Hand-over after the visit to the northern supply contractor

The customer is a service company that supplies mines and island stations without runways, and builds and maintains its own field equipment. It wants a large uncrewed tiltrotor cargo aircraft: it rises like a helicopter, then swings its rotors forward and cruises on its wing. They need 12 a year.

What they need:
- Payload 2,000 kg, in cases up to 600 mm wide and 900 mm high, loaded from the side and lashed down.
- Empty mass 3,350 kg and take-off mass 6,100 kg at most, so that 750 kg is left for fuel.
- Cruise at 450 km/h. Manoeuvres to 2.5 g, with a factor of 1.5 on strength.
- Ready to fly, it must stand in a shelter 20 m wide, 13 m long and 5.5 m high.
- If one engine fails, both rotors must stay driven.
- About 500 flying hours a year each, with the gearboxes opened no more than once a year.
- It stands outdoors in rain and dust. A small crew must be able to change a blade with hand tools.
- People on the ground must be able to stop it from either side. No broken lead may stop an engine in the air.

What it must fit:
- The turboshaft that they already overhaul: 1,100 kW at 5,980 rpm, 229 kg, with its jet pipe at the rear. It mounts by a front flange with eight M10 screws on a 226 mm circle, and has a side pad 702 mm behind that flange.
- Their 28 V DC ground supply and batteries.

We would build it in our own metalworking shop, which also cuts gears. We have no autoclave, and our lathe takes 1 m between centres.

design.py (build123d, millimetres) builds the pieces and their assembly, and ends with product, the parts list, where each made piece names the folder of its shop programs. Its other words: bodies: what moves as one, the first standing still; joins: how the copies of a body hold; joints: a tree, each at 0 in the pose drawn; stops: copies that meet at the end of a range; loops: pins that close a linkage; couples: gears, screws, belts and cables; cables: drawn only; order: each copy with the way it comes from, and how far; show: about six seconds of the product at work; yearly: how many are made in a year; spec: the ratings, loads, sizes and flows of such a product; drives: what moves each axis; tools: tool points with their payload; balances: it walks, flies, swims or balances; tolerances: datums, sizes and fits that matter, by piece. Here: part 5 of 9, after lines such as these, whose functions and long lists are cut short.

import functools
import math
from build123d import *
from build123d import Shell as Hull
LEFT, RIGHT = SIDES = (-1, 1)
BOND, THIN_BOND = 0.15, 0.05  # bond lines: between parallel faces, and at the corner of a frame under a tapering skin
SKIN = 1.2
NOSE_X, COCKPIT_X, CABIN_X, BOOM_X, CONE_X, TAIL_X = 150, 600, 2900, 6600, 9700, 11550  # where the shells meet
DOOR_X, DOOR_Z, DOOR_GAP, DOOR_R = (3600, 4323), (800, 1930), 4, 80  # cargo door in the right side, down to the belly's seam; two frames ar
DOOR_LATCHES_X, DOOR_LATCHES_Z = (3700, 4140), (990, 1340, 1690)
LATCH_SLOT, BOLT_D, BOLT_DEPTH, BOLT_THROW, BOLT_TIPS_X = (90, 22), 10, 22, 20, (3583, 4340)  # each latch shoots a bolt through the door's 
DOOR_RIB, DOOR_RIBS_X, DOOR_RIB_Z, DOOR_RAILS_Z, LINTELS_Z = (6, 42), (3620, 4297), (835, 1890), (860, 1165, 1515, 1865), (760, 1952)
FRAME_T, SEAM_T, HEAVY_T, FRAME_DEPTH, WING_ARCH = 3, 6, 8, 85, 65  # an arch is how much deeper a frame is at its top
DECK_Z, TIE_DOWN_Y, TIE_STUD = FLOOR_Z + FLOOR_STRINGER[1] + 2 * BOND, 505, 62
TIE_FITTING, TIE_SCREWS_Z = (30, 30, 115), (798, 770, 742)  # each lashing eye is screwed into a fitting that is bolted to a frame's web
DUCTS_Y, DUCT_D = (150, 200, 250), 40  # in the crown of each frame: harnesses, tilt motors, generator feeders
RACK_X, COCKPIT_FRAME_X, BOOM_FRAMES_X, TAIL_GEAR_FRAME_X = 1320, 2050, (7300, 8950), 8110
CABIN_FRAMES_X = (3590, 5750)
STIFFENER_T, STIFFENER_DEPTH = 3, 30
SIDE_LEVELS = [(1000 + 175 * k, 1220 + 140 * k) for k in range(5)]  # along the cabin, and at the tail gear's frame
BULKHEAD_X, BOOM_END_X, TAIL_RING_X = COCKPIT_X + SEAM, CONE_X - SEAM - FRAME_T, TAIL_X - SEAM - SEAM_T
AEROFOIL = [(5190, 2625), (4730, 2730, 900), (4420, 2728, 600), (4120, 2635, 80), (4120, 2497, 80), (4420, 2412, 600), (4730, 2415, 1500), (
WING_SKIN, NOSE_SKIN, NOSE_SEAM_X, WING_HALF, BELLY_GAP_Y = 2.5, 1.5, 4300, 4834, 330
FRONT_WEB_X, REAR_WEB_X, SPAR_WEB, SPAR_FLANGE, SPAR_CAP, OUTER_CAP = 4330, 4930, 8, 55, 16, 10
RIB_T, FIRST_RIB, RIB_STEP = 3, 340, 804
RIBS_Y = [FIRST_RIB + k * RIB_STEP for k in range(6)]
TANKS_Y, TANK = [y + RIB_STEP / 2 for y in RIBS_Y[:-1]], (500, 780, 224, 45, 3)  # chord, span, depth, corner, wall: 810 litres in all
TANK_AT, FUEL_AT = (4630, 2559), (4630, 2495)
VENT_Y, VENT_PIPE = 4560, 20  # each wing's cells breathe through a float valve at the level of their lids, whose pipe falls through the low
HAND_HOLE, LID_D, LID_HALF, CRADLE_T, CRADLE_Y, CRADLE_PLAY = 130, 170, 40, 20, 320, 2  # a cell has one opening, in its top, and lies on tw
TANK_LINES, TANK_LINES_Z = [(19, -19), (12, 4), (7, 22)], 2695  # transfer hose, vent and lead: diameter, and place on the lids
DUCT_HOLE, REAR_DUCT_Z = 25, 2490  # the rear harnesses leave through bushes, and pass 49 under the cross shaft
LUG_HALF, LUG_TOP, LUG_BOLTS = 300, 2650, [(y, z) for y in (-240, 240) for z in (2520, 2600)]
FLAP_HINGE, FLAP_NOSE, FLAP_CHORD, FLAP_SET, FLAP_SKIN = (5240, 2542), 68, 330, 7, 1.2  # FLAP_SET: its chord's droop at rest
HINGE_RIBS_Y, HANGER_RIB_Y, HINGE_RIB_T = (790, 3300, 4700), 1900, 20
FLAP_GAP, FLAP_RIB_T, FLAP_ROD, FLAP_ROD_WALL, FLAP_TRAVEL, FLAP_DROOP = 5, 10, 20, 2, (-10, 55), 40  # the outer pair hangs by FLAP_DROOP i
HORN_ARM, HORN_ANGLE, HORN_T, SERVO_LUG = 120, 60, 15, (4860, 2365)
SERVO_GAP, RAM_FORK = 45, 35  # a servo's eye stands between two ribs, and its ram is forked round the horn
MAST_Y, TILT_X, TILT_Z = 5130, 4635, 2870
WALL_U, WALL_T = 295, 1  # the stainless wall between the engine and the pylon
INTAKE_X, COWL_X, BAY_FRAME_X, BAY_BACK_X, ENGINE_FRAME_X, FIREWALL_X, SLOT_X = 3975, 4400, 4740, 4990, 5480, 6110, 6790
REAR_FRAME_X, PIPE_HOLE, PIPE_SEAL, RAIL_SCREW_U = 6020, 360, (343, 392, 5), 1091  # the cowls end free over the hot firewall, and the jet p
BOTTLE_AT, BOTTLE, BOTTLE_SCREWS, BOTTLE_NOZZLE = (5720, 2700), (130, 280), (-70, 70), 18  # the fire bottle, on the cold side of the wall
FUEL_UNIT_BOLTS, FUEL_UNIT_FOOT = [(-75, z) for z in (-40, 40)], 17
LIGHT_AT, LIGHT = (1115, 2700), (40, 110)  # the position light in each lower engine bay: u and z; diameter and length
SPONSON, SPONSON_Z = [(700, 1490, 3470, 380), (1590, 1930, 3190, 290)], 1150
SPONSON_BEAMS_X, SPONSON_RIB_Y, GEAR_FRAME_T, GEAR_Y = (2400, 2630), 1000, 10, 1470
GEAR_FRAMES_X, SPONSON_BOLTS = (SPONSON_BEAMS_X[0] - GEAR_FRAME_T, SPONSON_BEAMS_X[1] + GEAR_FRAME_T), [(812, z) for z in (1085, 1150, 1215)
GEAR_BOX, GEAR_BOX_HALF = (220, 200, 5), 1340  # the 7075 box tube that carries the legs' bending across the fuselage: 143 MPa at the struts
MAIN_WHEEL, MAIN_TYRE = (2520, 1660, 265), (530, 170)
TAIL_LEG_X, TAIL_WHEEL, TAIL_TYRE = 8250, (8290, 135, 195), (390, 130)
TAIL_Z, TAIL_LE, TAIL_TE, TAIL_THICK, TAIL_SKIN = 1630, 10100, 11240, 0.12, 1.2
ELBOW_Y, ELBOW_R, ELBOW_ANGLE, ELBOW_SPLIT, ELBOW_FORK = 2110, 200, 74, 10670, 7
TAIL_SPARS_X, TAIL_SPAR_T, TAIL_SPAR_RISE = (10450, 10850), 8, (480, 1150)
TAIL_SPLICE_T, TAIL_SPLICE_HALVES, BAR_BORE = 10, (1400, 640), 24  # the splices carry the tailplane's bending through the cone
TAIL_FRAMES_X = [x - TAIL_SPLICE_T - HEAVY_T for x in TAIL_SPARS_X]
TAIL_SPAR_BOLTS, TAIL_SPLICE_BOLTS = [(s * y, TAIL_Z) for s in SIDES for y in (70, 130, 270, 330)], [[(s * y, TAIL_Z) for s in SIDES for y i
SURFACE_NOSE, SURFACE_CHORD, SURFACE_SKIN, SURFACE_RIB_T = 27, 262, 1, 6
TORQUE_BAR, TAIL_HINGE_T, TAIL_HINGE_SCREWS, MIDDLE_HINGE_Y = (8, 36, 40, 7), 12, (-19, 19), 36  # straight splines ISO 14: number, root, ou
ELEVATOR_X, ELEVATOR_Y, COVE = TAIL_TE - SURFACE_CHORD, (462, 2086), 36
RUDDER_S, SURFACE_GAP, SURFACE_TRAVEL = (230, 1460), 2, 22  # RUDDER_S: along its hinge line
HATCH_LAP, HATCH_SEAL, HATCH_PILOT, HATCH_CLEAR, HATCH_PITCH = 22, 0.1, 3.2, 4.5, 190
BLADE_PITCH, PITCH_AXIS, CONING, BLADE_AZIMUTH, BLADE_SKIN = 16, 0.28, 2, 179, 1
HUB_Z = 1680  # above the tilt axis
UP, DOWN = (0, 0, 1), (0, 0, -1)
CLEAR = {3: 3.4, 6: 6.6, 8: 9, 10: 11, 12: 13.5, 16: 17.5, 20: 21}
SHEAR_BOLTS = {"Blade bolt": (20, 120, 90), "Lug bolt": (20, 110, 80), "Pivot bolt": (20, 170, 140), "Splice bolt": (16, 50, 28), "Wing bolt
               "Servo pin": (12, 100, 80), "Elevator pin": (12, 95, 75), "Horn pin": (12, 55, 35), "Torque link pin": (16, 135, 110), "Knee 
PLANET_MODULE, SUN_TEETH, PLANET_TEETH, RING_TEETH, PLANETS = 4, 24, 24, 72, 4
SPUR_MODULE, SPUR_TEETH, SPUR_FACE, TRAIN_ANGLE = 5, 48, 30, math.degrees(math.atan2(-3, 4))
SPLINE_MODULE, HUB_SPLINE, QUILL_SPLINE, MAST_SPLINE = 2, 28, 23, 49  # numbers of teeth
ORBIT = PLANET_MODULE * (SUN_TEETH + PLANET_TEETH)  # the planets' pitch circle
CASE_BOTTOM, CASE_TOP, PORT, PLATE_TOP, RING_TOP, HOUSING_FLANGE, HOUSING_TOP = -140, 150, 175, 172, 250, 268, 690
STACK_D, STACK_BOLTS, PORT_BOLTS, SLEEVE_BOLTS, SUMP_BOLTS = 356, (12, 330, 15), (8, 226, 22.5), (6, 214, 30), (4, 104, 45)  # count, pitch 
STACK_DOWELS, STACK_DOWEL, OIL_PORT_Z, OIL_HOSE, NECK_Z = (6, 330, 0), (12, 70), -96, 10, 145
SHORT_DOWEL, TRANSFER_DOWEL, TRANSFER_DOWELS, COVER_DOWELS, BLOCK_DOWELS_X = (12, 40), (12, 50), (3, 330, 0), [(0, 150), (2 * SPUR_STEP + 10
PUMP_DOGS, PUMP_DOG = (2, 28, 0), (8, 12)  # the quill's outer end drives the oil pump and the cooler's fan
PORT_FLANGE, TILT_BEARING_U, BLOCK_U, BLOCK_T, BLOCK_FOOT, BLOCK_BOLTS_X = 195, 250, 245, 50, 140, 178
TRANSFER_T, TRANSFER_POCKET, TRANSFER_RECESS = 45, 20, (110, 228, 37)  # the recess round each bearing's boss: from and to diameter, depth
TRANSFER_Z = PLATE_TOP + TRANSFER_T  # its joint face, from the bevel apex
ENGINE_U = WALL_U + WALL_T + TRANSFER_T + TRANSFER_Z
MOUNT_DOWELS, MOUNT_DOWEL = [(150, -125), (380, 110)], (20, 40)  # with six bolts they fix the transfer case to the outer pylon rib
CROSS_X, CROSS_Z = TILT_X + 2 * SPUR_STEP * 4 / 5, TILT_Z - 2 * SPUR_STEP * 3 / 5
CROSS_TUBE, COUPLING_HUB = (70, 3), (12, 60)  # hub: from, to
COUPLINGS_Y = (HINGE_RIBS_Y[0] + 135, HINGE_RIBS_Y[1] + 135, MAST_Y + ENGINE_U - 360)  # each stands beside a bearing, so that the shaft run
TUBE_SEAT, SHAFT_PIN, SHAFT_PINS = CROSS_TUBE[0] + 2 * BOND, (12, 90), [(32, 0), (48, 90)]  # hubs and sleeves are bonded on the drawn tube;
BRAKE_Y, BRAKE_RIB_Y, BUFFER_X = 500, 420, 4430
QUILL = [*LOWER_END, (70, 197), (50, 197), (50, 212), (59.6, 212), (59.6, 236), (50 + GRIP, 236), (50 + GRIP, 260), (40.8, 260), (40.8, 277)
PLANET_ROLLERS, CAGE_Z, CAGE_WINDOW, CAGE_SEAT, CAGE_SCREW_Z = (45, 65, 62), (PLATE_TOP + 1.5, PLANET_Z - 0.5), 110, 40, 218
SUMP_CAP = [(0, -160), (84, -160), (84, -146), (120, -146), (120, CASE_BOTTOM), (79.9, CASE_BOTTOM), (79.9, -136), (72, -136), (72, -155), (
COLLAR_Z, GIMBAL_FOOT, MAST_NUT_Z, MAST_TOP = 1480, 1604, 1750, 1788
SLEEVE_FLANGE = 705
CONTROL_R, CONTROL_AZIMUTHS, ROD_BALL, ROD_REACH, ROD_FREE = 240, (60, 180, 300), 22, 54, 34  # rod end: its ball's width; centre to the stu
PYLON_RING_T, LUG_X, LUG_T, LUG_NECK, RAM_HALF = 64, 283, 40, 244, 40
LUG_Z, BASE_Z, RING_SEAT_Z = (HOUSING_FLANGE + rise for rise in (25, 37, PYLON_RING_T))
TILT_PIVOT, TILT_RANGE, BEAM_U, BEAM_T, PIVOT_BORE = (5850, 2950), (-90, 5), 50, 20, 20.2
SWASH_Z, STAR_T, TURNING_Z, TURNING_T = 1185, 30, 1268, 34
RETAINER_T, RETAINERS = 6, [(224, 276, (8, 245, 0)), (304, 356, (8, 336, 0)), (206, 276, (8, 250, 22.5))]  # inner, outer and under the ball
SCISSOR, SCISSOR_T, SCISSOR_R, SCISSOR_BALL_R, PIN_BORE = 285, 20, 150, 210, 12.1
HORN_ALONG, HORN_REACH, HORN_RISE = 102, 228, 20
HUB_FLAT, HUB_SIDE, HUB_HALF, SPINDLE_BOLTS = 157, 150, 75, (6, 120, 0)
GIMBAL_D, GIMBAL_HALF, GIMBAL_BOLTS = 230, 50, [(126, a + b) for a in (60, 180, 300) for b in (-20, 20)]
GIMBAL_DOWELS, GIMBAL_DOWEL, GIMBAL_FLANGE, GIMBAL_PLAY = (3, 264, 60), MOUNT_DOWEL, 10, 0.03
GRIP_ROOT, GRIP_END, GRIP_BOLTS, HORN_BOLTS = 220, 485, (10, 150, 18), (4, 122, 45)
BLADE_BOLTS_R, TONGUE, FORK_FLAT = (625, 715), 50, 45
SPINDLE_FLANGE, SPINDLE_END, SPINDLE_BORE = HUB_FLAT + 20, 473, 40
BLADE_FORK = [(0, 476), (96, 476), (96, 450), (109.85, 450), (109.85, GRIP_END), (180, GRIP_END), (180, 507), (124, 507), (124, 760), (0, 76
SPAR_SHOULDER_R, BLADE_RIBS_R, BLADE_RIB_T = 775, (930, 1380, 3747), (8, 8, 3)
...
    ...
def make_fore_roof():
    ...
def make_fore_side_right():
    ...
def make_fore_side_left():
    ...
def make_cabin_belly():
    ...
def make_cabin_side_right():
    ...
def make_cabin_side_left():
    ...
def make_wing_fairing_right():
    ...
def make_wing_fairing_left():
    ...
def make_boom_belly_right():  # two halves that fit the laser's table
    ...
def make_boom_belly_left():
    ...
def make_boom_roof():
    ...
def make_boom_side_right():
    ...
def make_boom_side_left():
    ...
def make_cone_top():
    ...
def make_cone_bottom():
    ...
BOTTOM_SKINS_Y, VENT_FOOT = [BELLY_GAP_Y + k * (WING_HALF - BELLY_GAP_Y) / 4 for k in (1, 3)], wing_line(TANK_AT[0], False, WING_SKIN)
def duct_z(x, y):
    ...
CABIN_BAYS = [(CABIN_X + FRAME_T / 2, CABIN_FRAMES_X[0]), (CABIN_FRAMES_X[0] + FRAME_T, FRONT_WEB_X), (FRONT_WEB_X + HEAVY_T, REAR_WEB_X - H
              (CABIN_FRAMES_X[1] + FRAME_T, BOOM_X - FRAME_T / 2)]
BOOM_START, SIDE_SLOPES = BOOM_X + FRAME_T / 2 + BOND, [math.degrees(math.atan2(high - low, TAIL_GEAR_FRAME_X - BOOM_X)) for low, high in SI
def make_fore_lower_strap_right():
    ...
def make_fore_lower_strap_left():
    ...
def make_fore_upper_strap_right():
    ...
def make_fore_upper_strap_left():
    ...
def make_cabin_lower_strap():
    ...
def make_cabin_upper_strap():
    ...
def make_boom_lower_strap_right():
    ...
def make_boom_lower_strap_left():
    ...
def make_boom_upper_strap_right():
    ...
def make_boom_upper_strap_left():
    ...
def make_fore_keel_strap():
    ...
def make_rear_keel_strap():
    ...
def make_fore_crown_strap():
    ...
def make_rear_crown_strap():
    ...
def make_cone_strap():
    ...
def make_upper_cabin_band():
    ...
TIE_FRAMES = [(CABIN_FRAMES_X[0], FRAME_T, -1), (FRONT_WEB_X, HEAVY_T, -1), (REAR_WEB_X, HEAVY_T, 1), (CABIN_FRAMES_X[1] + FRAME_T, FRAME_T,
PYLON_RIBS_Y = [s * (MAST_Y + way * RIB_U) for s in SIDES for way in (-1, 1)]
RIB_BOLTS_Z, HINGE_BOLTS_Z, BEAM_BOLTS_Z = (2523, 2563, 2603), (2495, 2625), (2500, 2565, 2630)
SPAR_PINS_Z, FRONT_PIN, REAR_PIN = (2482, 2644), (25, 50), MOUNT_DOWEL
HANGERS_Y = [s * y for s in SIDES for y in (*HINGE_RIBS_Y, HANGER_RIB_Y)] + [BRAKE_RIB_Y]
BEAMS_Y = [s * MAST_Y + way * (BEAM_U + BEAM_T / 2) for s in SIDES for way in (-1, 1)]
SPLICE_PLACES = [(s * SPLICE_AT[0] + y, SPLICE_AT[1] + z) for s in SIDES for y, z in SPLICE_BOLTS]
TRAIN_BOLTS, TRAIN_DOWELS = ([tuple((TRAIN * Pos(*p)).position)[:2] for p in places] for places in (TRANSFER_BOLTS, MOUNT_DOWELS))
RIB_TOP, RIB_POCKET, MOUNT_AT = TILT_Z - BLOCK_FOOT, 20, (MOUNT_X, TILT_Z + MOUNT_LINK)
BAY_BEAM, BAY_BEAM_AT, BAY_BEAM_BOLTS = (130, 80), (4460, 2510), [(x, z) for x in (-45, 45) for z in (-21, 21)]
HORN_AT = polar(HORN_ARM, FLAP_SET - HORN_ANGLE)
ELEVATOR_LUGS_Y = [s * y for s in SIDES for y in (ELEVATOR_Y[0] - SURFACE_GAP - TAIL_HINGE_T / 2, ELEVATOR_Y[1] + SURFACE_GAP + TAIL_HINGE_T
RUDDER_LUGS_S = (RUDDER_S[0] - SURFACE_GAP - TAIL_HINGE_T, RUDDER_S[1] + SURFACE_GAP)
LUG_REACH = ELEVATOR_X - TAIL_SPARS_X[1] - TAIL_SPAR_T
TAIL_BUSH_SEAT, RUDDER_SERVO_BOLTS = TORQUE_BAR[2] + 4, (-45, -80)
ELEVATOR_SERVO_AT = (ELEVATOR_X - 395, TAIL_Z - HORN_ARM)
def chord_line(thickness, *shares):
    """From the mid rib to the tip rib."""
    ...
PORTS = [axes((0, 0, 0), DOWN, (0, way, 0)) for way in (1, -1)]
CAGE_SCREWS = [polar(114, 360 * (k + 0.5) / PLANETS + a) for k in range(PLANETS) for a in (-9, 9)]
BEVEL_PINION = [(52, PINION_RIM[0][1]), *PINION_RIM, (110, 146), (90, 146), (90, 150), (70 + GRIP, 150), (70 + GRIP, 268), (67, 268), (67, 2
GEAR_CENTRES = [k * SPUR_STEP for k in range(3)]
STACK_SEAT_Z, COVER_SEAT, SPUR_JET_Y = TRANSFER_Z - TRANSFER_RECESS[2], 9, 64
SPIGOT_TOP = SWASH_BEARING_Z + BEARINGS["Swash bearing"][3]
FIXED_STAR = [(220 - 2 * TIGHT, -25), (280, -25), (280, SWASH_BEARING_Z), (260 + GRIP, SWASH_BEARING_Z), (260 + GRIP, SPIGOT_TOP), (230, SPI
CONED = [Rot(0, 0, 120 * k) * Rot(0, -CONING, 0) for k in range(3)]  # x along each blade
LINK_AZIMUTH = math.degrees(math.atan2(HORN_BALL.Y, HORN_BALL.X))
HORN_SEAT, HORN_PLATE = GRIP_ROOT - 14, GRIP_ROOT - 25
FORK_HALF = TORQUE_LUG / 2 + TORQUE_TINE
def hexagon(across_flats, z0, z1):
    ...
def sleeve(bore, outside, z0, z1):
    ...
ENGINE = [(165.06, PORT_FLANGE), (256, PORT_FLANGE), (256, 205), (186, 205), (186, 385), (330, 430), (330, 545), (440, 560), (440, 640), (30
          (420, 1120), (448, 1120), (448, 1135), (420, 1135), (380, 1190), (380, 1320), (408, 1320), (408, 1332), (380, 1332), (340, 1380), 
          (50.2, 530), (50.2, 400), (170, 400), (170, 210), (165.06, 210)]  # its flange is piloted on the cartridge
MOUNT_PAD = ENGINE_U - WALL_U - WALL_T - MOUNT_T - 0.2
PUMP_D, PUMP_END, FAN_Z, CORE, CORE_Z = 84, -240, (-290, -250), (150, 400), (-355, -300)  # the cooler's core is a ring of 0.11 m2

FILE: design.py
def make_cooler_fan():
    (z0, z1), end = FAN_Z, QUILL[0][1] - 1
    shaft = spun([(0, z0), (50, z0), (50, PUMP_END - 0.2), (20, PUMP_END - 0.2), (20, -165.8), (44, -165.8), (44, end), (0, end)], 0)
    spokes = [Rot(0, 0, a) * block(20, -4, z0 + 10, CORE[0] / 2 - 2, 4, z1 - 10) for a in range(0, 360, 90)]
    vanes = [Rot(0, 0, a) * Pos(0, 0, (z0 + z1) / 2) * Rot(35, 0, 0) * block(CORE[0] / 2 - 6, -24, -1.5, CORE[1] / 2 - 10, 24, 1.5) for a in range(15, 360, 30)]
    return built([shaft, *spokes, spun(sleeve(CORE[0] - 14, CORE[0], z0, z1), 0), *vanes, *(rod((x, y, end), UP, PUMP_DOG[0] - 0.1, PUMP_DOG[1] - 1) for x, y in circle_of(*PUMP_DOGS))])


def make_fuel_unit():
    """Fuel comes in at its back and leaves by the filter."""
    body = [seen_from_side(oblong(-92, -55, 70, 55, 8), 0, FUEL_UNIT_FOOT), seen_from_side(oblong(-55, -55, 70, 55, 8), 0, 100), rod((30, 100, 0), (0, 1, 0), 70, 70), rod((-28, 100, 0), (0, 1, 0), 44, 40)]
    return built(body, [rod((x, 0, z), (0, 1, 0), CLEAR[12], FUEL_UNIT_FOOT) for x, z in FUEL_UNIT_BOLTS])


def make_tilt_sensor():
    return turned([(20.2, 291), (205.09, 291), (205.09, WALL_U), (215, WALL_U), (215, 300), (80, 304), (80, 345), (0, 345), (0, 322), (20.2, 322)])


def make_tilt_sensor_rotor():
    return turned([(0, 272), (110.09, 272), (110.09, 290), (20, 290), (20, 321), (0, 321)])


def coupling(splined):
    """A disc-pack coupling whose hubs are bonded and pinned."""
    near, far = COUPLING_HUB
    body = spun([(0, -far), (96, -far), (96, -22), (130, -22), (130, -6), (110, -6), (110, 6), (130, 6), (130, 22), (96, 22), (96, far), (0, far)], 0)
    pins = [radial(48, a, way * z, SHAFT_PIN[0], 96) for way in ((1,) if splined else (1, -1)) for z, a in SHAFT_PINS]
    return built([body], [rod((0, 0, near), UP, TUBE_SEAT, far), spline_bore(QUILL_SPLINE, -far - 1, -near + 1) if splined else rod((0, 0, -near), DOWN, TUBE_SEAT, far), *drilled(pins)])


def make_coupling():
    return coupling(False)


def make_tip_coupling():
    return coupling(True)


BRAKE_FOOT = REAR_WEB_X + SPAR_WEB - CROSS_X


def make_rotor_brake():
    foot = block(BRAKE_FOOT, HINGE_BOLTS_Z[0] - CROSS_Z - 16, -25, BRAKE_FOOT + 30, HINGE_BOLTS_Z[1] - CROSS_Z + 16, 25)
    return built([rod((0, 0, -45), UP, 140, 90), foot], [rod((0, 0, -45), UP, 86.4, 90), rod((0, 0, -30.2), UP, 120.4, 60.4), *(rod((BRAKE_FOOT, z - CROSS_Z, 0), (1, 0, 0), 10, 17) for z in HINGE_BOLTS_Z)])


def make_rotor_brake_discs():
    return turned([(TUBE_SEAT, -50), (86, -50), (86, -30), (120, -30), (120, 30), (86, 30), (86, 50), (TUBE_SEAT, 50)])


BUFFER_HEIGHT = TILT_Z - STACK_D / 2 - BAY_BEAM_AT[1] - BAY_BEAM[1] / 2


def make_down_stop():
    return turned([(0, -BAY_BEAM[1] - 18), (12, -BAY_BEAM[1] - 18), (12, 0), (58, 0), (58, BUFFER_HEIGHT - 40), (40, BUFFER_HEIGHT), (0, BUFFER_HEIGHT)])


LEG_HALF = (SPONSON_BEAMS_X[1] - SPONSON_BEAMS_X[0] - GEAR_FRAME_T) / 2


def leg_lug(z):
    return seen_from_side(oblong(TORQUE_X - 17, z - 17, -30, z + 17, 16) - disc(TORQUE_X, z, TORQUE_BORE), -TORQUE_LUG / 2, TORQUE_LUG / 2)


def make_main_strut():
    body = [block(-LEG_HALF, -60, LEG_HEAD_Z[0], LEG_HALF, 60, LEG_HEAD_Z[1]), rod((0, 0, 730), UP, 118, 330), leg_lug(TORQUE_PINS_Z[0])]
    holes = [rod((s * LEG_HALF, y, z), (-s, 0, 0), 16, 39) for s in SIDES for y, z in LEG_BOLTS]
    return built(body, [rod((0, 0, 720), UP, 85.2, 80), rod((0, 0, 790), UP, 100.2, 70 + STROKE[0]), *holes])


def make_main_piston():
    z = MAIN_WHEEL[2]
    body = [rod((0, 0, z), UP, 85, 800 - z), rod((0, 0, 790), UP, 100, 70), rod((0, -60, z), (0, 1, 0), 110, 120), rod((0, 0, TORQUE_PINS_Z[1] - 22), UP, 118, 44), leg_lug(TORQUE_PINS_Z[1])]
    sockets = [rod((x, s * 60, z + rise), (0, -s, 0), BRAKE_PINS[1] + 0.2, BRAKE_PINS[2] + 1) for s in SIDES for x, rise in circle_of(*BRAKE_PINS[0])]
    return built(body, [rod((0, -60, z), (0, 1, 0), 55, 120), *sockets])


TAIL_LEG_FACE = TAIL_GEAR_FRAME_X + HEAVY_T - TAIL_LEG_X


def make_tail_strut():
    holes = [rod((TAIL_LEG_FACE, y, z), (1, 0, 0), 12, 36) for y, z in TAIL_LEG_BOLTS] + [rod((x - TAIL_LEG_X, s * TAIL_HEAD_HALF, z), (0, -s, 0), 12, 20) for s in SIDES for x, z in TAIL_BEAM_BOLTS]
    return built([block(TAIL_LEG_FACE, -TAIL_HEAD_HALF, TAIL_HEAD_Z[0], 50, TAIL_HEAD_HALF, TAIL_HEAD_Z[1]), rod((0, 0, 620), UP, 90, 240)], [rod((0, 0, 610), UP, 60.2, 60), rod((0, 0, 660), UP, 72.2, 50 + STROKE[1]), *holes])


def make_tail_piston():
    trail, z = TAIL_WHEEL[0] - TAIL_LEG_X, TAIL_WHEEL[2]
    arm = seen_from_side(Pos(trail, z) * Rot(0, 0, math.degrees(math.atan2(135, -trail))) * two_eyes(80, math.hypot(trail, 135), 84), -40, 40)
    return built([rod((0, 0, z + 135), UP, 60, 340), rod((0, 0, 660), UP, 72, 50), arm], [rod((trail, -40, z), (0, 1, 0), 45, 80)])


def tyre(d, width, seat):
    with BuildPart() as piece:
        with BuildSketch(Plane.XZ):
            add(outline([(seat / 2, -0.38 * width), (0.5 * seat + 0.2 * (d - seat), -width / 2, width / 3), (d / 2, -width / 2, 0.36 * width), (d / 2, width / 2, 0.36 * width),
                         (0.5 * seat + 0.2 * (d - seat), width / 2, width / 3), (seat / 2, 0.38 * width)]))
        revolve(axis=Axis.Z)
    return piece.part


def wheel(bore, z0, z1, seat, width):
    half, hub = 0.38 * width, bore + 44
    return turned([(bore, z0), (hub, z0), (hub, -14), (seat - 30, -14), (seat - 16, -half), (seat, -half), (seat, half), (seat - 16, half), (seat - 30, 14), (hub, 14), (hub, z1), (bore, z1)],
                  round_holes((6, (hub + seat - 30) / 2), 14, DOWN, (seat - 30 - hub) / 4, 28))


MAIN_TRACK = MAIN_WHEEL[1] - GEAR_Y


def make_main_tyre():
    return tyre(*MAIN_TYRE, 270)


def make_main_wheel():
    return wheel(55, 100.2 - MAIN_TRACK, 261.8 - MAIN_TRACK, 270, MAIN_TYRE[1])


def make_wheel_brake():
    return built([spun([(54.82, 60), (110, 60), (200, 76), (200, 100), (54.82, 100)]), *(rod((x, y, 60), DOWN, *BRAKE_PINS[1:]) for x, y in circle_of(*BRAKE_PINS[0]))])


def make_tail_tyre():
    return tyre(*TAIL_TYRE, 180)


def make_tail_wheel():
    return wheel(45, 40.2 - TAIL_WHEEL[1], 190.8 - TAIL_WHEEL[1], 180, TAIL_TYRE[1])


DOOR_U = at_height(lambda u: fuselage(DOOR_X[0], u), DOOR_Z[1] - DOOR_GAP / 2, 0, 90)
DOOR_AXIS, DOOR_HINGE_X = inside(fuselage, -14)(DOOR_X[0], DOOR_U), [DOOR_X[0] + d for d in (110, 220, 500, 610)]


def hinge_leaf(way, spans):
    """A leaf on the skin and its knuckles; way leads up or down from the seam."""
    low, high = (curve(lambda u: inside(fuselage, -height)(DOOR_X[0], u), DOOR_U + way * a, DOOR_U + way * b, 1) for height, a, b in ((BOND, 0.4, 3), (4, 3, 0.4)))
    leaf = between_edges(low, high)
    return [solid for x0, x1 in spans for solid in (Solid.extrude(Plane.YZ.offset(x0) * leaf, (x1 - x0, 0, 0)), rod((x0, *DOOR_AXIS), (1, 0, 0), 26, x1 - x0))]


def make_door_actuator():
    a, b, c, d = DOOR_HINGE_X
    back = rod((a, *inside(fuselage, -5)(DOOR_X[0], DOOR_U + 2.4)), (1, 0, 0), 7, d - a)
    return built([*hinge_leaf(1, [(a, b), (c, d)]), back], [rod((a + 10, *DOOR_AXIS), (1, 0, 0), 14.2, d - a - 20)])


def make_door_actuator_output():
    a, b, c, d = DOOR_HINGE_X
    return built([*hinge_leaf(-1, [(b + 0.2, c - 0.2)]), rod((a + 11, *DOOR_AXIS), (1, 0, 0), 14, d - a - 22)])


def make_cable_bush():
    return turned([(DUCT_D - 4, -2), (DUCT_D + 6, -2), (DUCT_D + 6, 0), (DUCT_D - 0.2, 0), (DUCT_D - 0.2, 11), (DUCT_D - 4, 11)])


def make_spar_bush():
    return turned([(16, -2), (DUCT_HOLE + 5, -2), (DUCT_HOLE + 5, 0), (DUCT_HOLE - 0.2, 0), (DUCT_HOLE - 0.2, SPAR_WEB + HEAVY_T), (16, SPAR_WEB + HEAVY_T)])


def make_tie_down():
    return built([spun([(0, -TIE_STUD), (10, -TIE_STUD), (10, 0), (34, 0), (30, 6), (0, 6)]), seen_from_side(oblong(-20, 3, 20, 34, 12) - oblong(-12, 10, 12, 26, 7), -5, 5)])


def make_stop_button():
    return turned([(0, -30), (14, -30), (14, -12), (STOP_BUTTON_D, -12), (STOP_BUTTON_D, 0), (21, 0), (21, 9), (29, 9), (29, 17), (20, 21), (0, 21)])


def make_stop_button_nut():
    return built([hexagon(19, 0, 5)], [rod((0, 0, 0), UP, STOP_BUTTON_D, 5)])


BOX_HALF, BOX_HEIGHT = (92, 105), 120


def make_avionics_box(sockets=BOX_SOCKETS):
    fins = [block(x - 2, -90, BOX_HEIGHT - 12, x + 2, 90, BOX_HEIGHT) for x in between(-72, 72, 8)]
    plugs = [rod((x, s * BOX_HALF[1], z), (0, s, 0), 30, 12) for x, z in sockets for s in SIDES]
    return built([block(-BOX_HALF[0], -BOX_HALF[1], 0, *BOX_HALF, BOX_HEIGHT - 12, 8), *fins, *plugs], [rod((x, 0, 0), UP, 6, 14) for x in BOX_SCREWS])


FEED = 16  # how far the socket of an aerial or a probe reaches through the skin


def on_foot(length, width, height, *solids):
    return built([block(-length / 2, -width / 2, BOND / 2, length / 2, width / 2, height, 0.45 * width), rod((0, 0, -FEED), UP, FEED_D - 2, FEED + 1), *solids])


def make_aerial():
    return on_foot(110, 28, 5, seen_from_side(outline([(-45, 4), (45, 4), (48, 80, 8), (8, 80, 8)]), -6, 6))


def make_position_light():
    """Its foot is bonded to the bay frame."""
    d, length = LIGHT
    return turned([(0, BOND / 2), (d, BOND / 2), (d, length - 16), (d - 10, length - 5), (d - 24, length), (0, length)])


def make_satellite_aerial():
    return on_foot(76, 48, 18)


def make_air_data_probe():
    return on_foot(56, 40, 4, block(-14, -5, 3, 14, 5, 50, 4), rod((16, 0, 50), (-1, 0, 0), 14, 86))


BOLT_COLLAR = 16  # from the latch's middle, when shot


def make_door_latch():
    """Its flange is bonded inside the door, and its handle is reached through a slot."""
    (length, width), under = LATCH_SLOT, -SKIN - 0.2
    body = [block(-length / 2 - 8, -15, under - 2, length / 2 + 8, 15, under, 6), block(-40, -10, -BOLT_DEPTH - 10, 40, 10, under - 2)]
    grip = block(-36, 4 - width / 2, under - 8, -16, width / 2 - 4, under, 4)
    return built(body, [grip, rod((BOLT_COLLAR - BOLT_THROW, 0, -BOLT_DEPTH), (1, 0, 0), BOLT_D + 4.2, BOLT_THROW + 6), rod((0, 0, -BOLT_DEPTH), (1, 0, 0), BOLT_D + 0.2, 50)])


def make_latch_bolt(k):
    tip = abs(BOLT_TIPS_X[k] - DOOR_LATCHES_X[k])
    return built([Pos(0, 0, -BOLT_DEPTH) * ACROSS * spun([(0, BOLT_COLLAR), (BOLT_D + 4, BOLT_COLLAR), (BOLT_D + 4, BOLT_COLLAR + 6), (BOLT_D, BOLT_COLLAR + 6), (BOLT_D, tip - 3), (BOLT_D - 3, tip), (0, tip)], 0)])


LID_Z = TANK[2] / 2


def make_tank_pump():
    """The hoses and the lead end on both sides of its head; its foot draws from the floor."""
    top = TANK_LINES_Z - TANK_AT[1] + 14
    return built([spun([(0, 12 - LID_Z), (56, 12 - LID_Z), (56, 10), (22, 20), (22, LID_Z - 14), (HAND_HOLE - 12, LID_Z - 14), (HAND_HOLE - 12, LID_Z + 2), (LID_D, LID_Z + 2), (LID_D, LID_Z + 6), (0, LID_Z + 6)]),
                  block(-33, -LID_HALF, LID_Z + 5, 31, LID_HALF, top, 6)])


def make_tank_seal():
    """The lid draws it up, into the hand hole's edge."""
    return turned([(HAND_HOLE - 12, LID_Z - 14), (HAND_HOLE + 1.6, LID_Z - 14), (HAND_HOLE + 1.6, LID_Z), (LID_D, LID_Z), (LID_D, LID_Z + 2), (HAND_HOLE - 12, LID_Z + 2)])


VENT_HEAD = 50


def make_vent_valve():
    """Its foot is bonded on the lower skin; the float is in its head, and the flame arrestor in the mouth of its pipe."""
    top = TANK_LINES_Z - VENT_FOOT[1] + 14
    return turned([(VENT_PIPE - 4, -30), (VENT_PIPE, -30), (VENT_PIPE, BOND / 2), (44, BOND / 2), (44, 4), (26, 14), (26, top - 90), (VENT_HEAD, top - 70), (VENT_HEAD, top), (0, top), (0, top - 80), (VENT_PIPE - 4, top - 80)])


def make_pipe_seal():
    return turned(sleeve(*PIPE_SEAL[:2], 0, PIPE_SEAL[2]))


def make_fire_bottle():
    """Its foot lies on the wall at y = 0, and its nozzle and detector reach through."""
    d, length = BOTTLE
    body = [Pos(0, -d / 2 - 12, 0) * ACROSS * spun(sleeve(0, d, -length / 2, length / 2), 25), block(-90, -24, -20, 90, 0, 20), rod((0, 0, 0), (0, 1, 0), BOTTLE_NOZZLE, 30)]
    return built(body, [rod((x, 0, 0), (0, -1, 0), 6, 14) for x in BOTTLE_SCREWS])


def make_hatch_screw():
    """ISO 7049, ST4.2 x 9.5."""
    return built([spun([(0, -9.5), (0.8, -9.5), (4.2, -6.14), (4.2, 0), (8, 0), (8, 2), (5.2, 3.49), (0, 3.49)], 0)], [block(-2, -0.5, 1.6, 2, 0.5, 4), block(-0.5, -2, 1.6, 0.5, 2, 4)])


def make_battery():
    return built([block(-BOX_HALF[0], -BOX_HALF[1], 0, *BOX_HALF, 140, 8), *(rod((x, 0, 140), UP, 22, 14) for x in (-45, 45))], [rod((x, 0, 0), UP, 6, 14) for x in BOX_SCREWS])


def make_board_post():
    return built([hexagon(5.5, 0, POST_HEIGHT)], [rod((0, 0, 0), UP, 3, POST_HEIGHT)])


# Places
def copies(part, places):
    return [at * part for at in places]


def on(places, *within):
    return [at * local for at in places for local in within]


def at_z(*heights):
    return [Pos(0, 0, z) for z in heights]


def facing(at, way):
    return Plane(at, z_dir=way).location


def driven(at, way):
    """A screw whose head bears at this point and whose shank points this way."""
    return facing(at, -Vector(way))


def screw_circle(pattern, z, way):
    return [driven((x, y, z), way) for x, y in circle_of(*pattern)]


def spot(place, *point):
    return (place * Pos(*point)).position


def heading(place, *way):
    return spot(place, *way) - place.position


def aimed(at, toward, across):
    """z toward a point, y as near to across as it can be."""
    z = (toward - at).normalized()
    return axes(at, across.cross(z), z)


AFT, FORWARD, OVER = (1, 0, 0), (-1, 0, 0), Rot(180, 0, 0)
SPAN = Vector(0, 1, 0)

# Airframe
NACELLES = [Pos(0, s * MAST_Y, TILT_Z) * Rot(90 - 90 * s, 0, 0) for s in SIDES]
LIGHTS = [facing((BAY_FRAME_X, s * (MAST_Y + LIGHT_AT[0]), LIGHT_AT[1]), FORWARD) for s in SIDES]
STUBS = [axes((0, 0, 0), (0, s, 0), (0, 0, -s)) for s in SIDES]  # x along the span, y aft
SPONSONS, TAILPLANES = ([Pos(0, 0, z) * at for at in STUBS] for z in (SPONSON_Z, TAIL_Z))

FINS = [axes((0, s * FIN_ROOT[0], FIN_ROOT[1]), (0, s * cos(ELBOW_ANGLE), sin(ELBOW_ANGLE)), (0, sin(ELBOW_ANGLE), -s * cos(ELBOW_ANGLE))) for s in SIDES]
ELBOWS = [Pos(0, s * ELBOW_Y, TAIL_Z + ELBOW_R) * Rot(s * ELBOW_ANGLE / 2, 0, 0) for s in SIDES]
RUDDERS = on(FINS, RUDDER_AXES * ACROSS)  # z along the hinge line, x aft
WING_FRAMES_X, CABIN_ENDS_X = (FRONT_WEB_X, REAR_WEB_X - HEAVY_T), (CABIN_X - FRAME_T / 2, BOOM_X - FRAME_T / 2)
CABIN_SIDES = [Pos(CABIN_X + BOOM_X, 0, 0) * Rot(0, 0, 180), HERE]
FRONT_FACE, REAR_FACE = FRONT_WEB_X - SPAR_WEB, REAR_WEB_X + SPAR_WEB


def along_flank(z, side):
    """For a straight stiffener, square to the cabin's skin."""
    at = on_flank(CABIN_FRAMES_X[0], z, side)
    return Pos(-CABIN_FRAMES_X[0], 0, 0) * at * Pos(0, 0, -SKIN - BOND) * buttock(0, STIFFENER_T)


# A cabin stiffener: height and side. Over and under the door they are its lintel and sill
CABIN_STIFFENERS = [[(z, s) for s in SIDES for z in (LINTELS_Z if (k, s) == (1, RIGHT) else [low for low, _ in SIDE_LEVELS])] for k in range(len(CABIN_BAYS))]
SIDE_STIFFENERS = [[Pos(BOOM_X, 0, low) * Rot(0, -slope, 0) * Rot(90 - 90 * s, 0, 0) * Pos(0, 0, -STIFFENER_T / 2) for s in SIDES] for (low, _), slope in zip(SIDE_LEVELS, SIDE_SLOPES)]


def both_sides(x, thickness):
    return [flipped(x, thickness), station(x)]


STOP_BUTTONS = [facing((STOP_BUTTON_AT[0], s * (SHELF_HALF + SHELF_T), SHELVES_Z[-1] + STOP_BUTTON_AT[1]), (0, s, 0)) for s in SIDES]
RACK = [Pos(x, y, z + SHELF_T) for z in SHELVES_Z for x, y in BOX_PLACES]
BOARDS = [station(RACK_X + FRAME_T) * Pos(s * BOARD_AT[0], BOARD_AT[1]) for s in SIDES]
POSTS = on(BOARDS, *(Pos(x, y) for x, y in BOARD_HOLES))
TANKS = [Pos(TANK_AT[0], s * y, TANK_AT[1]) for s in SIDES for y in TANKS_Y]
VENTS = [axes((VENT_FOOT[0], s * VENT_Y, VENT_FOOT[1]), along, along.cross(SPAN)) for s in SIDES for along in [Vector(AEROFOIL[6][0] - AEROFOIL[5][0], 0, AEROFOIL[6][1] - AEROFOIL[5][1])]]
BOTTLES = [Pos(BOTTLE_AT[0], s * (MAST_Y + WALL_U), BOTTLE_AT[1]) * Rot(90 - 90 * s, 0, 0) for s in SIDES]
HATCH_SCREWS = on(on(FINS, *sum(FIN_SCREWS, [])) + CONE_SCREWS + sum(TETHER_SCREWS, []), Pos(0, 0, SKIN + HATCH_SEAL + 0.01))
DUCTS_X = (COCKPIT_FRAME_X, *GEAR_FRAMES_X, CABIN_ENDS_X[0], CABIN_FRAMES_X[0], *WING_FRAMES_X, CABIN_FRAMES_X[1], CABIN_ENDS_X[1], BOOM_FRAMES_X[0], TAIL_GEAR_FRAME_X, BOOM_FRAMES_X[1], BOOM_END_X)
CABLE_BUSHES = [(n, facing((x, s * y, duct_z(x, y)), AFT)) for n, x in enumerate(DUCTS_X) for s in SIDES for y in DUCTS_Y[:3 if x <= FRONT_WEB_X else 1]]  # the frame's number, and the place

# Control surfaces. A flaperon: side, y of its inboard and outboard ends, droop.
FLAPS = [(s, s * (HINGE_RIBS_Y[k] + HINGE_RIB_T / 2 + FLAP_GAP), s * (HINGE_RIBS_Y[k + 1] - HINGE_RIB_T / 2 - FLAP_GAP), k * FLAP_DROOP) for k in (0, 1) for s in SIDES]


def on_flap(droop, y0, y1):
    """For a piece of a flaperon that reaches from y0 to y1."""
    return buttock((y0 + y1) / 2, abs(y1 - y0)) * Pos(*FLAP_HINGE) * Rot(0, 0, -FLAP_SET - droop)


def on_elevator(y, thickness):
    return buttock(y, thickness) * Pos(ELEVATOR_X, TAIL_Z)


FLAP_SKINS = [on_flap(droop, y0 + s * (FLAP_RIB_T + HORN_T), y1) for s, y0, y1, droop in FLAPS]
FLAP_HORNS = [on_flap(droop, y0 + s * FLAP_RIB_T, y0 + s * (FLAP_RIB_T + HORN_T)) for s, y0, y1, droop in FLAPS]
FLAP_RIBS = [on_flap(droop, y, y + s * FLAP_RIB_T) for s, y0, y1, droop in FLAPS for y in (y0, *between(y0 + s * (FLAP_RIB_T + HORN_T), y1 - s * FLAP_RIB_T, 3))]  # the first lies outside the horn
FLAP_BUSHES = [facing((FLAP_HINGE[0], y, FLAP_HINGE[1]), (0, way, 0)) for s, y0, y1, _ in FLAPS for y, way in ((y0, s), (y1, -s))]
ELEVATOR_RIBS = [on_elevator(s * y, SURFACE_RIB_T) for s in SIDES for y in (ELEVATOR_Y[0] + SURFACE_RIB_T / 2, *between(ELEVATOR_Y[0] + 2 * SURFACE_RIB_T, ELEVATOR_Y[1] - SURFACE_RIB_T / 2, 2))]  # two at each root
RUDDER_RIBS = on(RUDDERS, *at_z(*between(RUDDER_S[0], RUDDER_S[1] - SURFACE_RIB_T, 2)))
TAIL_BUSHES = ([facing((ELEVATOR_X, s * (y + way * SURFACE_GAP), TAIL_Z), (0, s * way, 0)) for s in SIDES for y, way in zip(ELEVATOR_Y, (-1, 1))]
               + [facing((ELEVATOR_X, s * (MIDDLE_HINGE_Y - TAIL_HINGE_T / 2), TAIL_Z), (0, s, 0)) for s in SIDES]
               + on(RUDDERS, Pos(0, 0, RUDDER_S[0] - SURFACE_GAP) * OVER, Pos(0, 0, RUDDER_S[1] + SURFACE_GAP)))
TAIL_HINGES = [on_elevator(y, TAIL_HINGE_T) for y in ELEVATOR_LUGS_Y] + on(RUDDERS, *at_z(*RUDDER_LUGS_S))  # the elevator's outer four and middle two, then the rudders'


def hinge_screws(hinges, grip):
    return on(hinges, *(driven((-LUG_REACH - grip, z, TAIL_HINGE_T / 2), AFT) for z in TAIL_HINGE_SCREWS))


# A linear servo: the middle of its fixed eye and of its ram's eye, and the side that its screws come from
SERVOS = [(Vector(SERVO_LUG[0], y, SERVO_LUG[1]), Vector(eye.X, y, eye.Z), s) for (s, y0, _, _), horn in zip(FLAPS, FLAP_HORNS) for y, eye in [(y0 + s * (FLAP_RIB_T + HORN_T / 2), spot(horn, *HORN_AT))]]
SERVOS.append((Vector(ELEVATOR_SERVO_AT[0], 0, ELEVATOR_SERVO_AT[1]), Vector(ELEVATOR_X, 0, TAIL_Z - HORN_ARM), RIGHT))

# Drive
PYLONS = [Pos(TILT_X, s * MAST_Y, TILT_Z) for s in SIDES]
APEXES = [Vector(TILT_X, s * (MAST_Y + ENGINE_U), TILT_Z) for s in SIDES]
BOXES = [at * Rot(0, 0, 90 - 90 * s) for s, at in zip(SIDES, PYLONS)] + [axes(at, (0, 0, -s), (0, -s, 0)) for s, at in zip(SIDES, APEXES)]  # both pylons, then both fixed boxes
WHEELS, PINIONS, FAR_PORTS = on(BOXES, Rot(0, 0, 90)), on(BOXES, PORTS[0]), on(BOXES, PORTS[1])
TRUNNIONS = PINIONS[:2] + FAR_PORTS[:2]
BLOCKS = [axes(spot(at, 0, 0, BLOCK_U), (-heading(at, *UP).Y, 0, 0), heading(at, *UP)) for at in TRUNNIONS]
PLANET_PLACES = on(BOXES[:2], *(Pos(x, y, 0) for x, y in circle_of(PLANETS, ORBIT)))
TRANSFERS = [axes(at, (cos(TRAIN_ANGLE), 0, sin(TRAIN_ANGLE)), (0, -s, 0)) for s, at in zip(SIDES, APEXES)]
IDLER_PHASE = 2 * TRAIN_ANGLE + 270 + 180 / SPUR_TEETH
QUILLS, IDLERS, CROSS_STUBS = ([axes(spot(at, x, 0, 0), (cos(a), 0, sin(a)), (0, -s, 0)) for s, at in zip(SIDES, TRANSFERS)] for x, a in zip(GEAR_CENTRES, (-90, IDLER_PHASE, -90)))
SPUR_SEATS = (TRANSFER_Z - TRANSFER_POCKET - 16, TRANSFER_Z + TRANSFER_POCKET)
SPUR_BEARINGS = on(QUILLS, Pos(0, 0, SPUR_SEATS[1])) + on(IDLERS + CROSS_STUBS, *at_z(*SPUR_SEATS))
ENGINES = [axes(at, UP, AFT) for at in APEXES]
LINK_PINS = [(WALL_U + WALL_T, MOUNT_AT[1], 1), (ENGINE_U - MOUNT_PAD, TILT_Z, -1)]  # into the rib, then into the engine
FUEL_UNITS = [Pos(FUEL_AT[0], s * (MAST_Y + WALL_U + WALL_T), FUEL_AT[1]) * Rot(90 - 90 * s, 0, 0) for s in SIDES]
TILT_PIVOTS = [Vector(TILT_PIVOT[0], s * MAST_Y, TILT_PIVOT[1]) for s in SIDES]
TILT_LUGS = [spot(at, LUG_X, 0, LUG_Z) for at in PYLONS]


def on_cross_shaft(y, way=1):
    return axes((CROSS_X, y, CROSS_Z), DOWN, (0, way, 0))


BRAKE = axes((CROSS_X, BRAKE_Y, CROSS_Z), AFT, (0, -1, 0))
PINNED_HUBS = [s * (y + way * z) for s in SIDES for y in COUPLINGS_Y for way in (-1, 1) for z, _ in SHAFT_PINS if y + way * z < COUPLINGS_Y[-1]]  # the places of their pins, upright and level by turns

# Rotors
HUBS = [at * Pos(0, 0, HUB_Z) * Rot(0, 0, 180 + s * (180 - BLADE_AZIMUTH)) for s, at in zip(SIDES, PYLONS)]
ARMS = [(s, hub * at) for s, hub in zip(SIDES, HUBS) for at in CONED]
BLADES = [at * Rot(s * BLADE_PITCH, 0, 0) for s, at in ARMS]
SPINDLES = [at * ACROSS for _, at in ARMS]
GRIPS = [at * ACROSS * Rot(0, 0, 90 + s * (90 - HORN_RISE)) for s, at in ARMS]
FORKS = [at * Rot(0, 0, s * (HORN_RISE + BLADE_PITCH)) for (s, _), at in zip(ARMS, GRIPS)]
FIXED_STARS = on(PYLONS, Pos(0, 0, SWASH_Z))
TURNING_STARS = [at * Pos(0, 0, TURNING_Z - HUB_Z) * Rot(0, 0, -s * LINK_AZIMUTH - CONTROL_AZIMUTHS[0]) for s, at in zip(SIDES, HUBS)]
COLLARS = on(TURNING_STARS, Pos(0, 0, COLLAR_Z - TURNING_Z))


def blade_ribs(k):
    return [at * both_sides(BLADE_RIBS_R[k], BLADE_RIB_T[k])[s == LEFT] for (s, _), at in zip(ARMS, BLADES)]


def blade_strips(strip):
    (r0, y0), (r1, y1), thickness = chord_line(*strip)
    return [at * Pos(r0, -s * y0) * Rot(0, 0, -s * math.degrees(math.atan2(y1 - y0, r1 - r0))) * buttock(0, thickness) for (s, _), at in zip(ARMS, BLADES)]


# The ball of a rod end: y runs along its bolt, from the thread to the head
ARM_BALLS = [Rot(0, 0, a - 90) * Pos(0, CONTROL_R, 0) for a in CONTROL_AZIMUTHS]
ACTUATOR_BALLS = list(zip(on(on(PYLONS, Pos(0, 0, BASE_Z)), *ARM_BALLS), on(FIXED_STARS, *ARM_BALLS)))
LINK_BALLS = list(zip(on(TURNING_STARS, *ARM_BALLS), on(GRIPS, Pos(HORN_REACH, 0, HORN_ALONG) * Rot(-90, 0, 0))))


def knee(a, b, way):
    """The joint of two scissor links from a to b, in x and z; way is the side that it bends to."""
    middle, run = (a + b) / 2, b - a
    out = Vector(run.Z, 0, -run.X).normalized() * math.sqrt(SCISSOR ** 2 - run.length ** 2 / 4)
    return middle + out * math.copysign(1, way * out.X)


# A scissor: its plane, then its first pin, knee and end. Two hold the fixed swashplates, two drive the turning ones, two are torque links.
LEGS = [Pos(MAIN_WHEEL[0], s * GEAR_Y, 0) for s in SIDES]
SCISSORS = [(at, a, knee(a, b, way), b) for places, a, b, way in (
    (PYLONS, Vector(SCISSOR_R, 0, SLEEVE_FLANGE + STAR_T / 2), Vector(SCISSOR_BALL_R, 0, SWASH_Z), 1),
    (COLLARS, Vector(SCISSOR_R, 0, STAR_T / 2), Vector(SCISSOR_BALL_R, 0, TURNING_Z - COLLAR_Z), 1),
    (LEGS, Vector(TORQUE_X, 0, TORQUE_PINS_Z[0]), Vector(TORQUE_X, 0, TORQUE_PINS_Z[1]), -1)) for at in places]
FIRST_LINKS = [at * axes(a - SPAN * 1.5 * SCISSOR_T, k - a, SPAN) for at, a, k, b in SCISSORS]
SECOND_LINKS = [at * axes(k - SPAN * 0.5 * SCISSOR_T, b - k, SPAN) for at, a, k, b in SCISSORS]
# A rod end: its ball, and the point that its stud aims at. Actuators, then pitch links, each lower before upper; then the scissors.
ACTUATORS = [lower * Rot(0, 0, 180 * (azimuth > 180)) for (lower, _), azimuth in zip(ACTUATOR_BALLS, CONTROL_AZIMUTHS * 2)]  # the rear pair turn their motors aft
ROD_ENDS = [(pair[j], pair[1 - j].position) for pair in ACTUATOR_BALLS + LINK_BALLS for j in (0, 1)] + [(at * Pos(b), spot(at, *k)) for at, a, k, b in SCISSORS[:4]]
ROD_END_PLACES = [aimed(at.position, 2 * at.position - toward, heading(at, 0, 1, 0)) for at, toward in ROD_ENDS]

# Wheels
AXLES = [at * facing((0, 0, MAIN_WHEEL[2]), (0, s, 0)) for s, at in zip(SIDES, LEGS)]
TORQUE_LINKS = [at * axes((a, b)[n], k - (a, b)[n], (k - (a, b)[n]).cross(SPAN) * way) for n, way in enumerate((1, -1)) for at, a, k, b in SCISSORS[4:]]  # both upper ones, then both lower
TORQUE_BOLTS = [(at.position, FORK_HALF) for at in TORQUE_LINKS] + [(spot(at, SCISSOR, 0, 0), KNEE_LUG) for at in TORQUE_LINKS[:2]]  # the middle and the half grip of each
TAIL_AXLE_ENDS = [facing((TAIL_WHEEL[0], 0, TAIL_WHEEL[2]), (0, s, 0)) for s in SIDES]
TAIL_LEG = Pos(TAIL_LEG_X, 0, 0)
MAIN_HUBS, TAIL_HUBS = on(AXLES, Pos(0, 0, MAIN_TRACK)), on(TAIL_AXLE_ENDS, Pos(0, 0, TAIL_WHEEL[1]))


# Through bolts: where the head bears, the way of the shank, and the grip up to the nut
def heads(bolts):
    return [driven(at, way) for at, way, _ in bolts]


def nuts(bolts):
    return [facing(Vector(at) + Vector(way) * grip, way) for at, way, grip in bolts]


def through(middle, way, grip):
    return middle - way * grip / 2, way, grip


def grip_of(name):
    return SHEAR_BOLTS[name][2]


GEAR_FACES = [(GEAR_FRAMES_X[0], AFT), (GEAR_FRAMES_X[1] + GEAR_FRAME_T, FORWARD)]
LEG_FACES = [(SPONSON_BEAMS_X[0], AFT), (SPONSON_BEAMS_X[1] + GEAR_FRAME_T, FORWARD)]
SPAR_FACES = [(FRONT_FACE, AFT), (REAR_FACE, FORWARD)]
THROUGH_SPONSONS = [((x, s * y, z), way, 2 * GEAR_FRAME_T + GEAR_BOX[2]) for x, way in GEAR_FACES for s in SIDES for y, z in SPONSON_BOLTS]
THROUGH_TORQUE_LINKS = [through(at, -SPAN, 2 * half) for at, half in TORQUE_BOLTS]
THROUGH_TAIL_FRAMES = [((x, y, z), AFT, grip_of("Tail bolt")) for x in TAIL_FRAMES_X for y, z in TAIL_SPAR_BOLTS]
THROUGH_TAIL_SPLICES = [((x - TAIL_SPLICE_T, y, z), AFT, grip_of("Tail splice bolt")) for x, row in zip(TAIL_SPARS_X, TAIL_SPLICE_BOLTS) for y, z in row]
THROUGH_WING_LUGS = [((x, y, z), way, grip_of("Wing bolt")) for x, way in SPAR_FACES for y, z in LUG_BOLTS]
THROUGH_SPLICES = [((x, y, z), way, grip_of("Splice bolt")) for x, way in SPAR_FACES for y, z in SPLICE_PLACES]
THROUGH_SERVOS = [(a + SPAN * s * (SERVO_GAP / 2 + HORN_T), SPAN * -s, grip_of(name)) for (a, _, s), name in zip(SERVOS, ["Servo pin"] * len(FLAPS) + ["Elevator pin"])]
THROUGH_HORNS = [through(b, SPAN * -s, RAM_FORK) for _, b, s in SERVOS]
THROUGH_PIVOTS, THROUGH_LUGS = ([through(at, SPAN * s, grip_of(name)) for s, at in zip(SIDES, places)] for places, name in ((TILT_PIVOTS, "Pivot bolt"), (TILT_LUGS, "Lug bolt")))
THROUGH_FORKS = [through(spot(at, 0, 0, r), heading(at, 0, s, 0), 2 * FORK_FLAT) for (s, _), at in zip(ARMS, FORKS) for r in BLADE_BOLTS_R]

TOP_SKINS = [buttock(s * n * WING_HALF / 4, TOP_SPAN) for s in SIDES for n in (1, 3)]
WING_RIBS = [buttock(s * y, RIB_T) for s in SIDES for y in RIBS_Y]
HANGER_BEARINGS = [on_cross_shaft(y - HINGE_RIB_T / 2) for y in HANGERS_Y]
NACELLE_CENTRES = [Pos(0, s * MAST_Y, TILT_Z) for s in SIDES]
RUDDER_SERVOS = on(RUDDERS, Pos(0, 0, RUDDER_LUGS_S[0]))
MASTS, FIXED_BOXES = BOXES[:2], BOXES[2:]
BUSH_PLAY, DOWEL_FOOT = 0.2, CASE_TOP - 19  # the end play at a bush's flange; the foot of a dowel in a bevel case
PLUG_Z = BEVEL_PINION[0][1] + 2
DOWN_STOPS = [Pos(BUFFER_X, s * MAST_Y, BAY_BEAM_AT[1] + BAY_BEAM[1] / 2) for s in SIDES]
RETAINER_PLACES = [on(FIXED_STARS, *at_z(SPIGOT_TOP)), on(TURNING_STARS, Pos(0, 0, -TURNING_T / 2) * OVER), on(FIXED_STARS, Pos(0, 0, FIXED_STAR[0][1]) * OVER)]

# Screws and pins of the sizes that serve in several places
UNDER_BOXES, IN_BOTTLES = on(RACK, *(driven((x, 0, -SHELF_T), UP) for x in BOX_SCREWS)), on(BOTTLES, *(driven((x, WALL_T, 0), -SPAN) for x in BOTTLE_SCREWS))
IN_RAILS, IN_SUMPS = on(NACELLES, driven((FIREWALL_X, RAIL_SCREW_U, 0), FORWARD)), on(BOXES, *screw_circle(SUMP_BOLTS, SUMP_CAP[2][1], UP))
IN_HINGES, IN_RUDDER_SERVOS = hinge_screws(TAIL_HINGES[1:4:2] + TAIL_HINGES[6:], TAIL_SPAR_T), on(RUDDER_SERVOS, *(Pos(x, 0, TAIL_HINGE_T) for x in RUDDER_SERVO_BOLTS))
IN_RETAINERS = [at for places, (*_, screws) in zip(RETAINER_PLACES, RETAINERS) for at in on(places, *screw_circle(screws, RETAINER_T, DOWN))]
IN_FITTINGS = [driven((x - way * thickness, s * TIE_DOWN_Y, z), (way, 0, 0)) for x, thickness, way in TIE_FRAMES for s in SIDES for z in TIE_SCREWS_Z]
IN_GIMBALS, IN_HORNS = on(HUBS, *(Pos(*polar(*at), HUB_HALF + GIMBAL_FLANGE) for at in GIMBAL_BOLTS)), on(GRIPS, *screw_circle(HORN_BOLTS, HORN_SEAT, UP))
IN_TRANSFERS, IN_ENGINES = on(FIXED_BOXES, *screw_circle(STACK_BOLTS, STACK_SEAT_Z, DOWN)), on(ENGINES, *screw_circle(PORT_BOLTS, ENGINE[2][1], DOWN))
IN_TAIL_BEAMS = [driven((x, s * (TAIL_HEAD_HALF + HEAVY_T), z), SPAN * -s) for s in SIDES for x, z in TAIL_BEAM_BOLTS]
IN_RIBS = [driven((x, y, z), way) for (x, way), ribs in zip(SPAR_FACES[::-1], (PYLON_RIBS_Y, PYLON_RIBS_Y[::2])) for y in ribs for z in RIB_BOLTS_Z]
IN_BEAMS, IN_TAIL_LEG = [driven((REAR_FACE, y, z), FORWARD) for y in BEAMS_Y for z in BEAM_BOLTS_Z], [driven((TAIL_GEAR_FRAME_X, y, z), AFT) for y, z in TAIL_LEG_BOLTS]
IN_FUEL_UNITS, IN_FORKS = on(FUEL_UNITS, *(driven((x, FUEL_UNIT_FOOT, z), -SPAN) for x, z in FUEL_UNIT_BOLTS)), on(FORKS, *screw_circle(GRIP_BOLTS, BLADE_FORK[6][1], DOWN))
IN_CAGES, IN_SPINDLES = on(MASTS, *(driven((x, y, CAGE_SCREW_Z), UP) for x, y in CAGE_SCREWS)), on(SPINDLES, *screw_circle(SPINDLE_BOLTS, SPINDLE_FLANGE, DOWN))
IN_LEGS = [driven((x, s * GEAR_Y + y, z), way) for x, way in LEG_FACES for s in SIDES for y, z in LEG_BOLTS]
COVER_PINS = on(TRANSFERS, *(Pos(x, y, TRANSFER_Z - SHORT_DOWEL[1] / 2) for x, y in COVER_DOWELS))
BLOCK_PINS = [Pos(TILT_X + s * BLOCK_DOWELS_X, y, RIB_TOP - SHORT_DOWEL[1] / 2) for y in PYLON_RIBS_Y for s in SIDES]
HOUSING_PINS = on(MASTS, *(Pos(x, y, HOUSING_FLANGE - 1 - SHORT_DOWEL[1]) for x, y in circle_of(*STACK_DOWELS)))
REAR_SPAR_PINS = [facing((REAR_FACE, y, z), FORWARD) for y in PYLON_RIBS_Y for z in SPAR_PINS_Z]
MOUNT_PINS = [facing((x, s * (MAST_Y + WALL_U + WALL_T + MOUNT_DOWEL[1] / 2), z), SPAN * -s) for s in SIDES for x, z in TRAIN_DOWELS]
GIMBAL_PINS = on(HUBS, *(Pos(x, y, HUB_HALF + GIMBAL_FLANGE - GIMBAL_DOWEL[1]) for x, y in circle_of(*GIMBAL_DOWELS)))

if __name__ == "__main__":
    assembly = Compound(children=[
        # Fuselage shells
        HERE * make_nose_tip(),  # Nose tip-1
        HERE * make_nose_top(),  # Nose top-1
        HERE * make_nose_chin(),  # Nose chin-1
        HERE * make_fore_belly(),  # Fore belly-1
        HERE * make_fore_side_left(),  # Fore side left-1
        HERE * make_fore_side_right(),  # Fore side right-1
        HERE * make_fore_roof(),  # Fore roof-1
        HERE * make_cabin_belly(),  # Cabin belly-1
        HERE * make_cabin_side_left(),  # Cabin side left-1
        HERE * make_cabin_side_right(),  # Cabin side right-1
        HERE * make_wing_fairing_left(),  # Wing fairing left-1
        HERE * make_wing_fairing_right(),  # Wing fairing right-1
        HERE * make_boom_belly_left(),  # Boom belly left-1
        HERE * make_boom_belly_right(),  # Boom belly right-1
        HERE * make_boom_side_left(),  # Boom side left-1
        HERE * make_boom_side_right(),  # Boom side right-1
        HERE * make_boom_roof(),  # Boom roof-1
        HERE * make_cone_top(),  # Cone top-1
        HERE * make_cone_bottom(),  # Cone bottom-1
        HERE * make_tail_tip(),  # Tail tip-1
        HERE * make_cone_cover(),  # Cone cover-1
        HERE * make_fore_tether_cover(),  # Fore tether cover-1
        HERE * make_rear_tether_cover(),  # Rear tether cover-1
        # Straps, bands and stiffeners
        HERE * make_fore_lower_strap_left(),  # Fore lower strap left-1

        HERE * make_fore_lower_strap_right(),  # Fore lower strap right-1
        HERE * make_fore_upper_strap_left(),  # Fore upper strap left-1
        HERE * make_fore_upper_strap_right(),  # Fore upper strap right-1
        *copies(make_cabin_lower_strap(), CABIN_SIDES),  # Cabin lower strap
        *copies(make_cabin_upper_strap(), CABIN_SIDES),  # Cabin upper strap
        HERE * make_boom_lower_strap_left(),  # Boom lower strap left-1
        HERE * make_boom_lower_strap_right(),  # Boom lower strap right-1
        HERE * make_boom_upper_strap_left(),  # Boom upper strap left-1
        HERE * make_boom_upper_strap_right(),  # Boom upper strap right-1
        HERE * make_fore_keel_strap(),  # Fore keel strap-1
        HERE * make_rear_keel_strap(),  # Rear keel strap-1
        HERE * make_fore_crown_strap(),  # Fore crown strap-1
        HERE * make_rear_crown_strap(),  # Rear crown strap-1
        *copies(make_cone_strap(), [Pos(0, 0, TAIL_Z) * Rot(90 - 90 * s, 0, 0) * Pos(0, 0, -TAIL_Z) for s in SIDES]),  # Cone strap
        *copies(make_upper_cabin_band(), CABIN_SIDES[::-1]),  # Upper cabin band
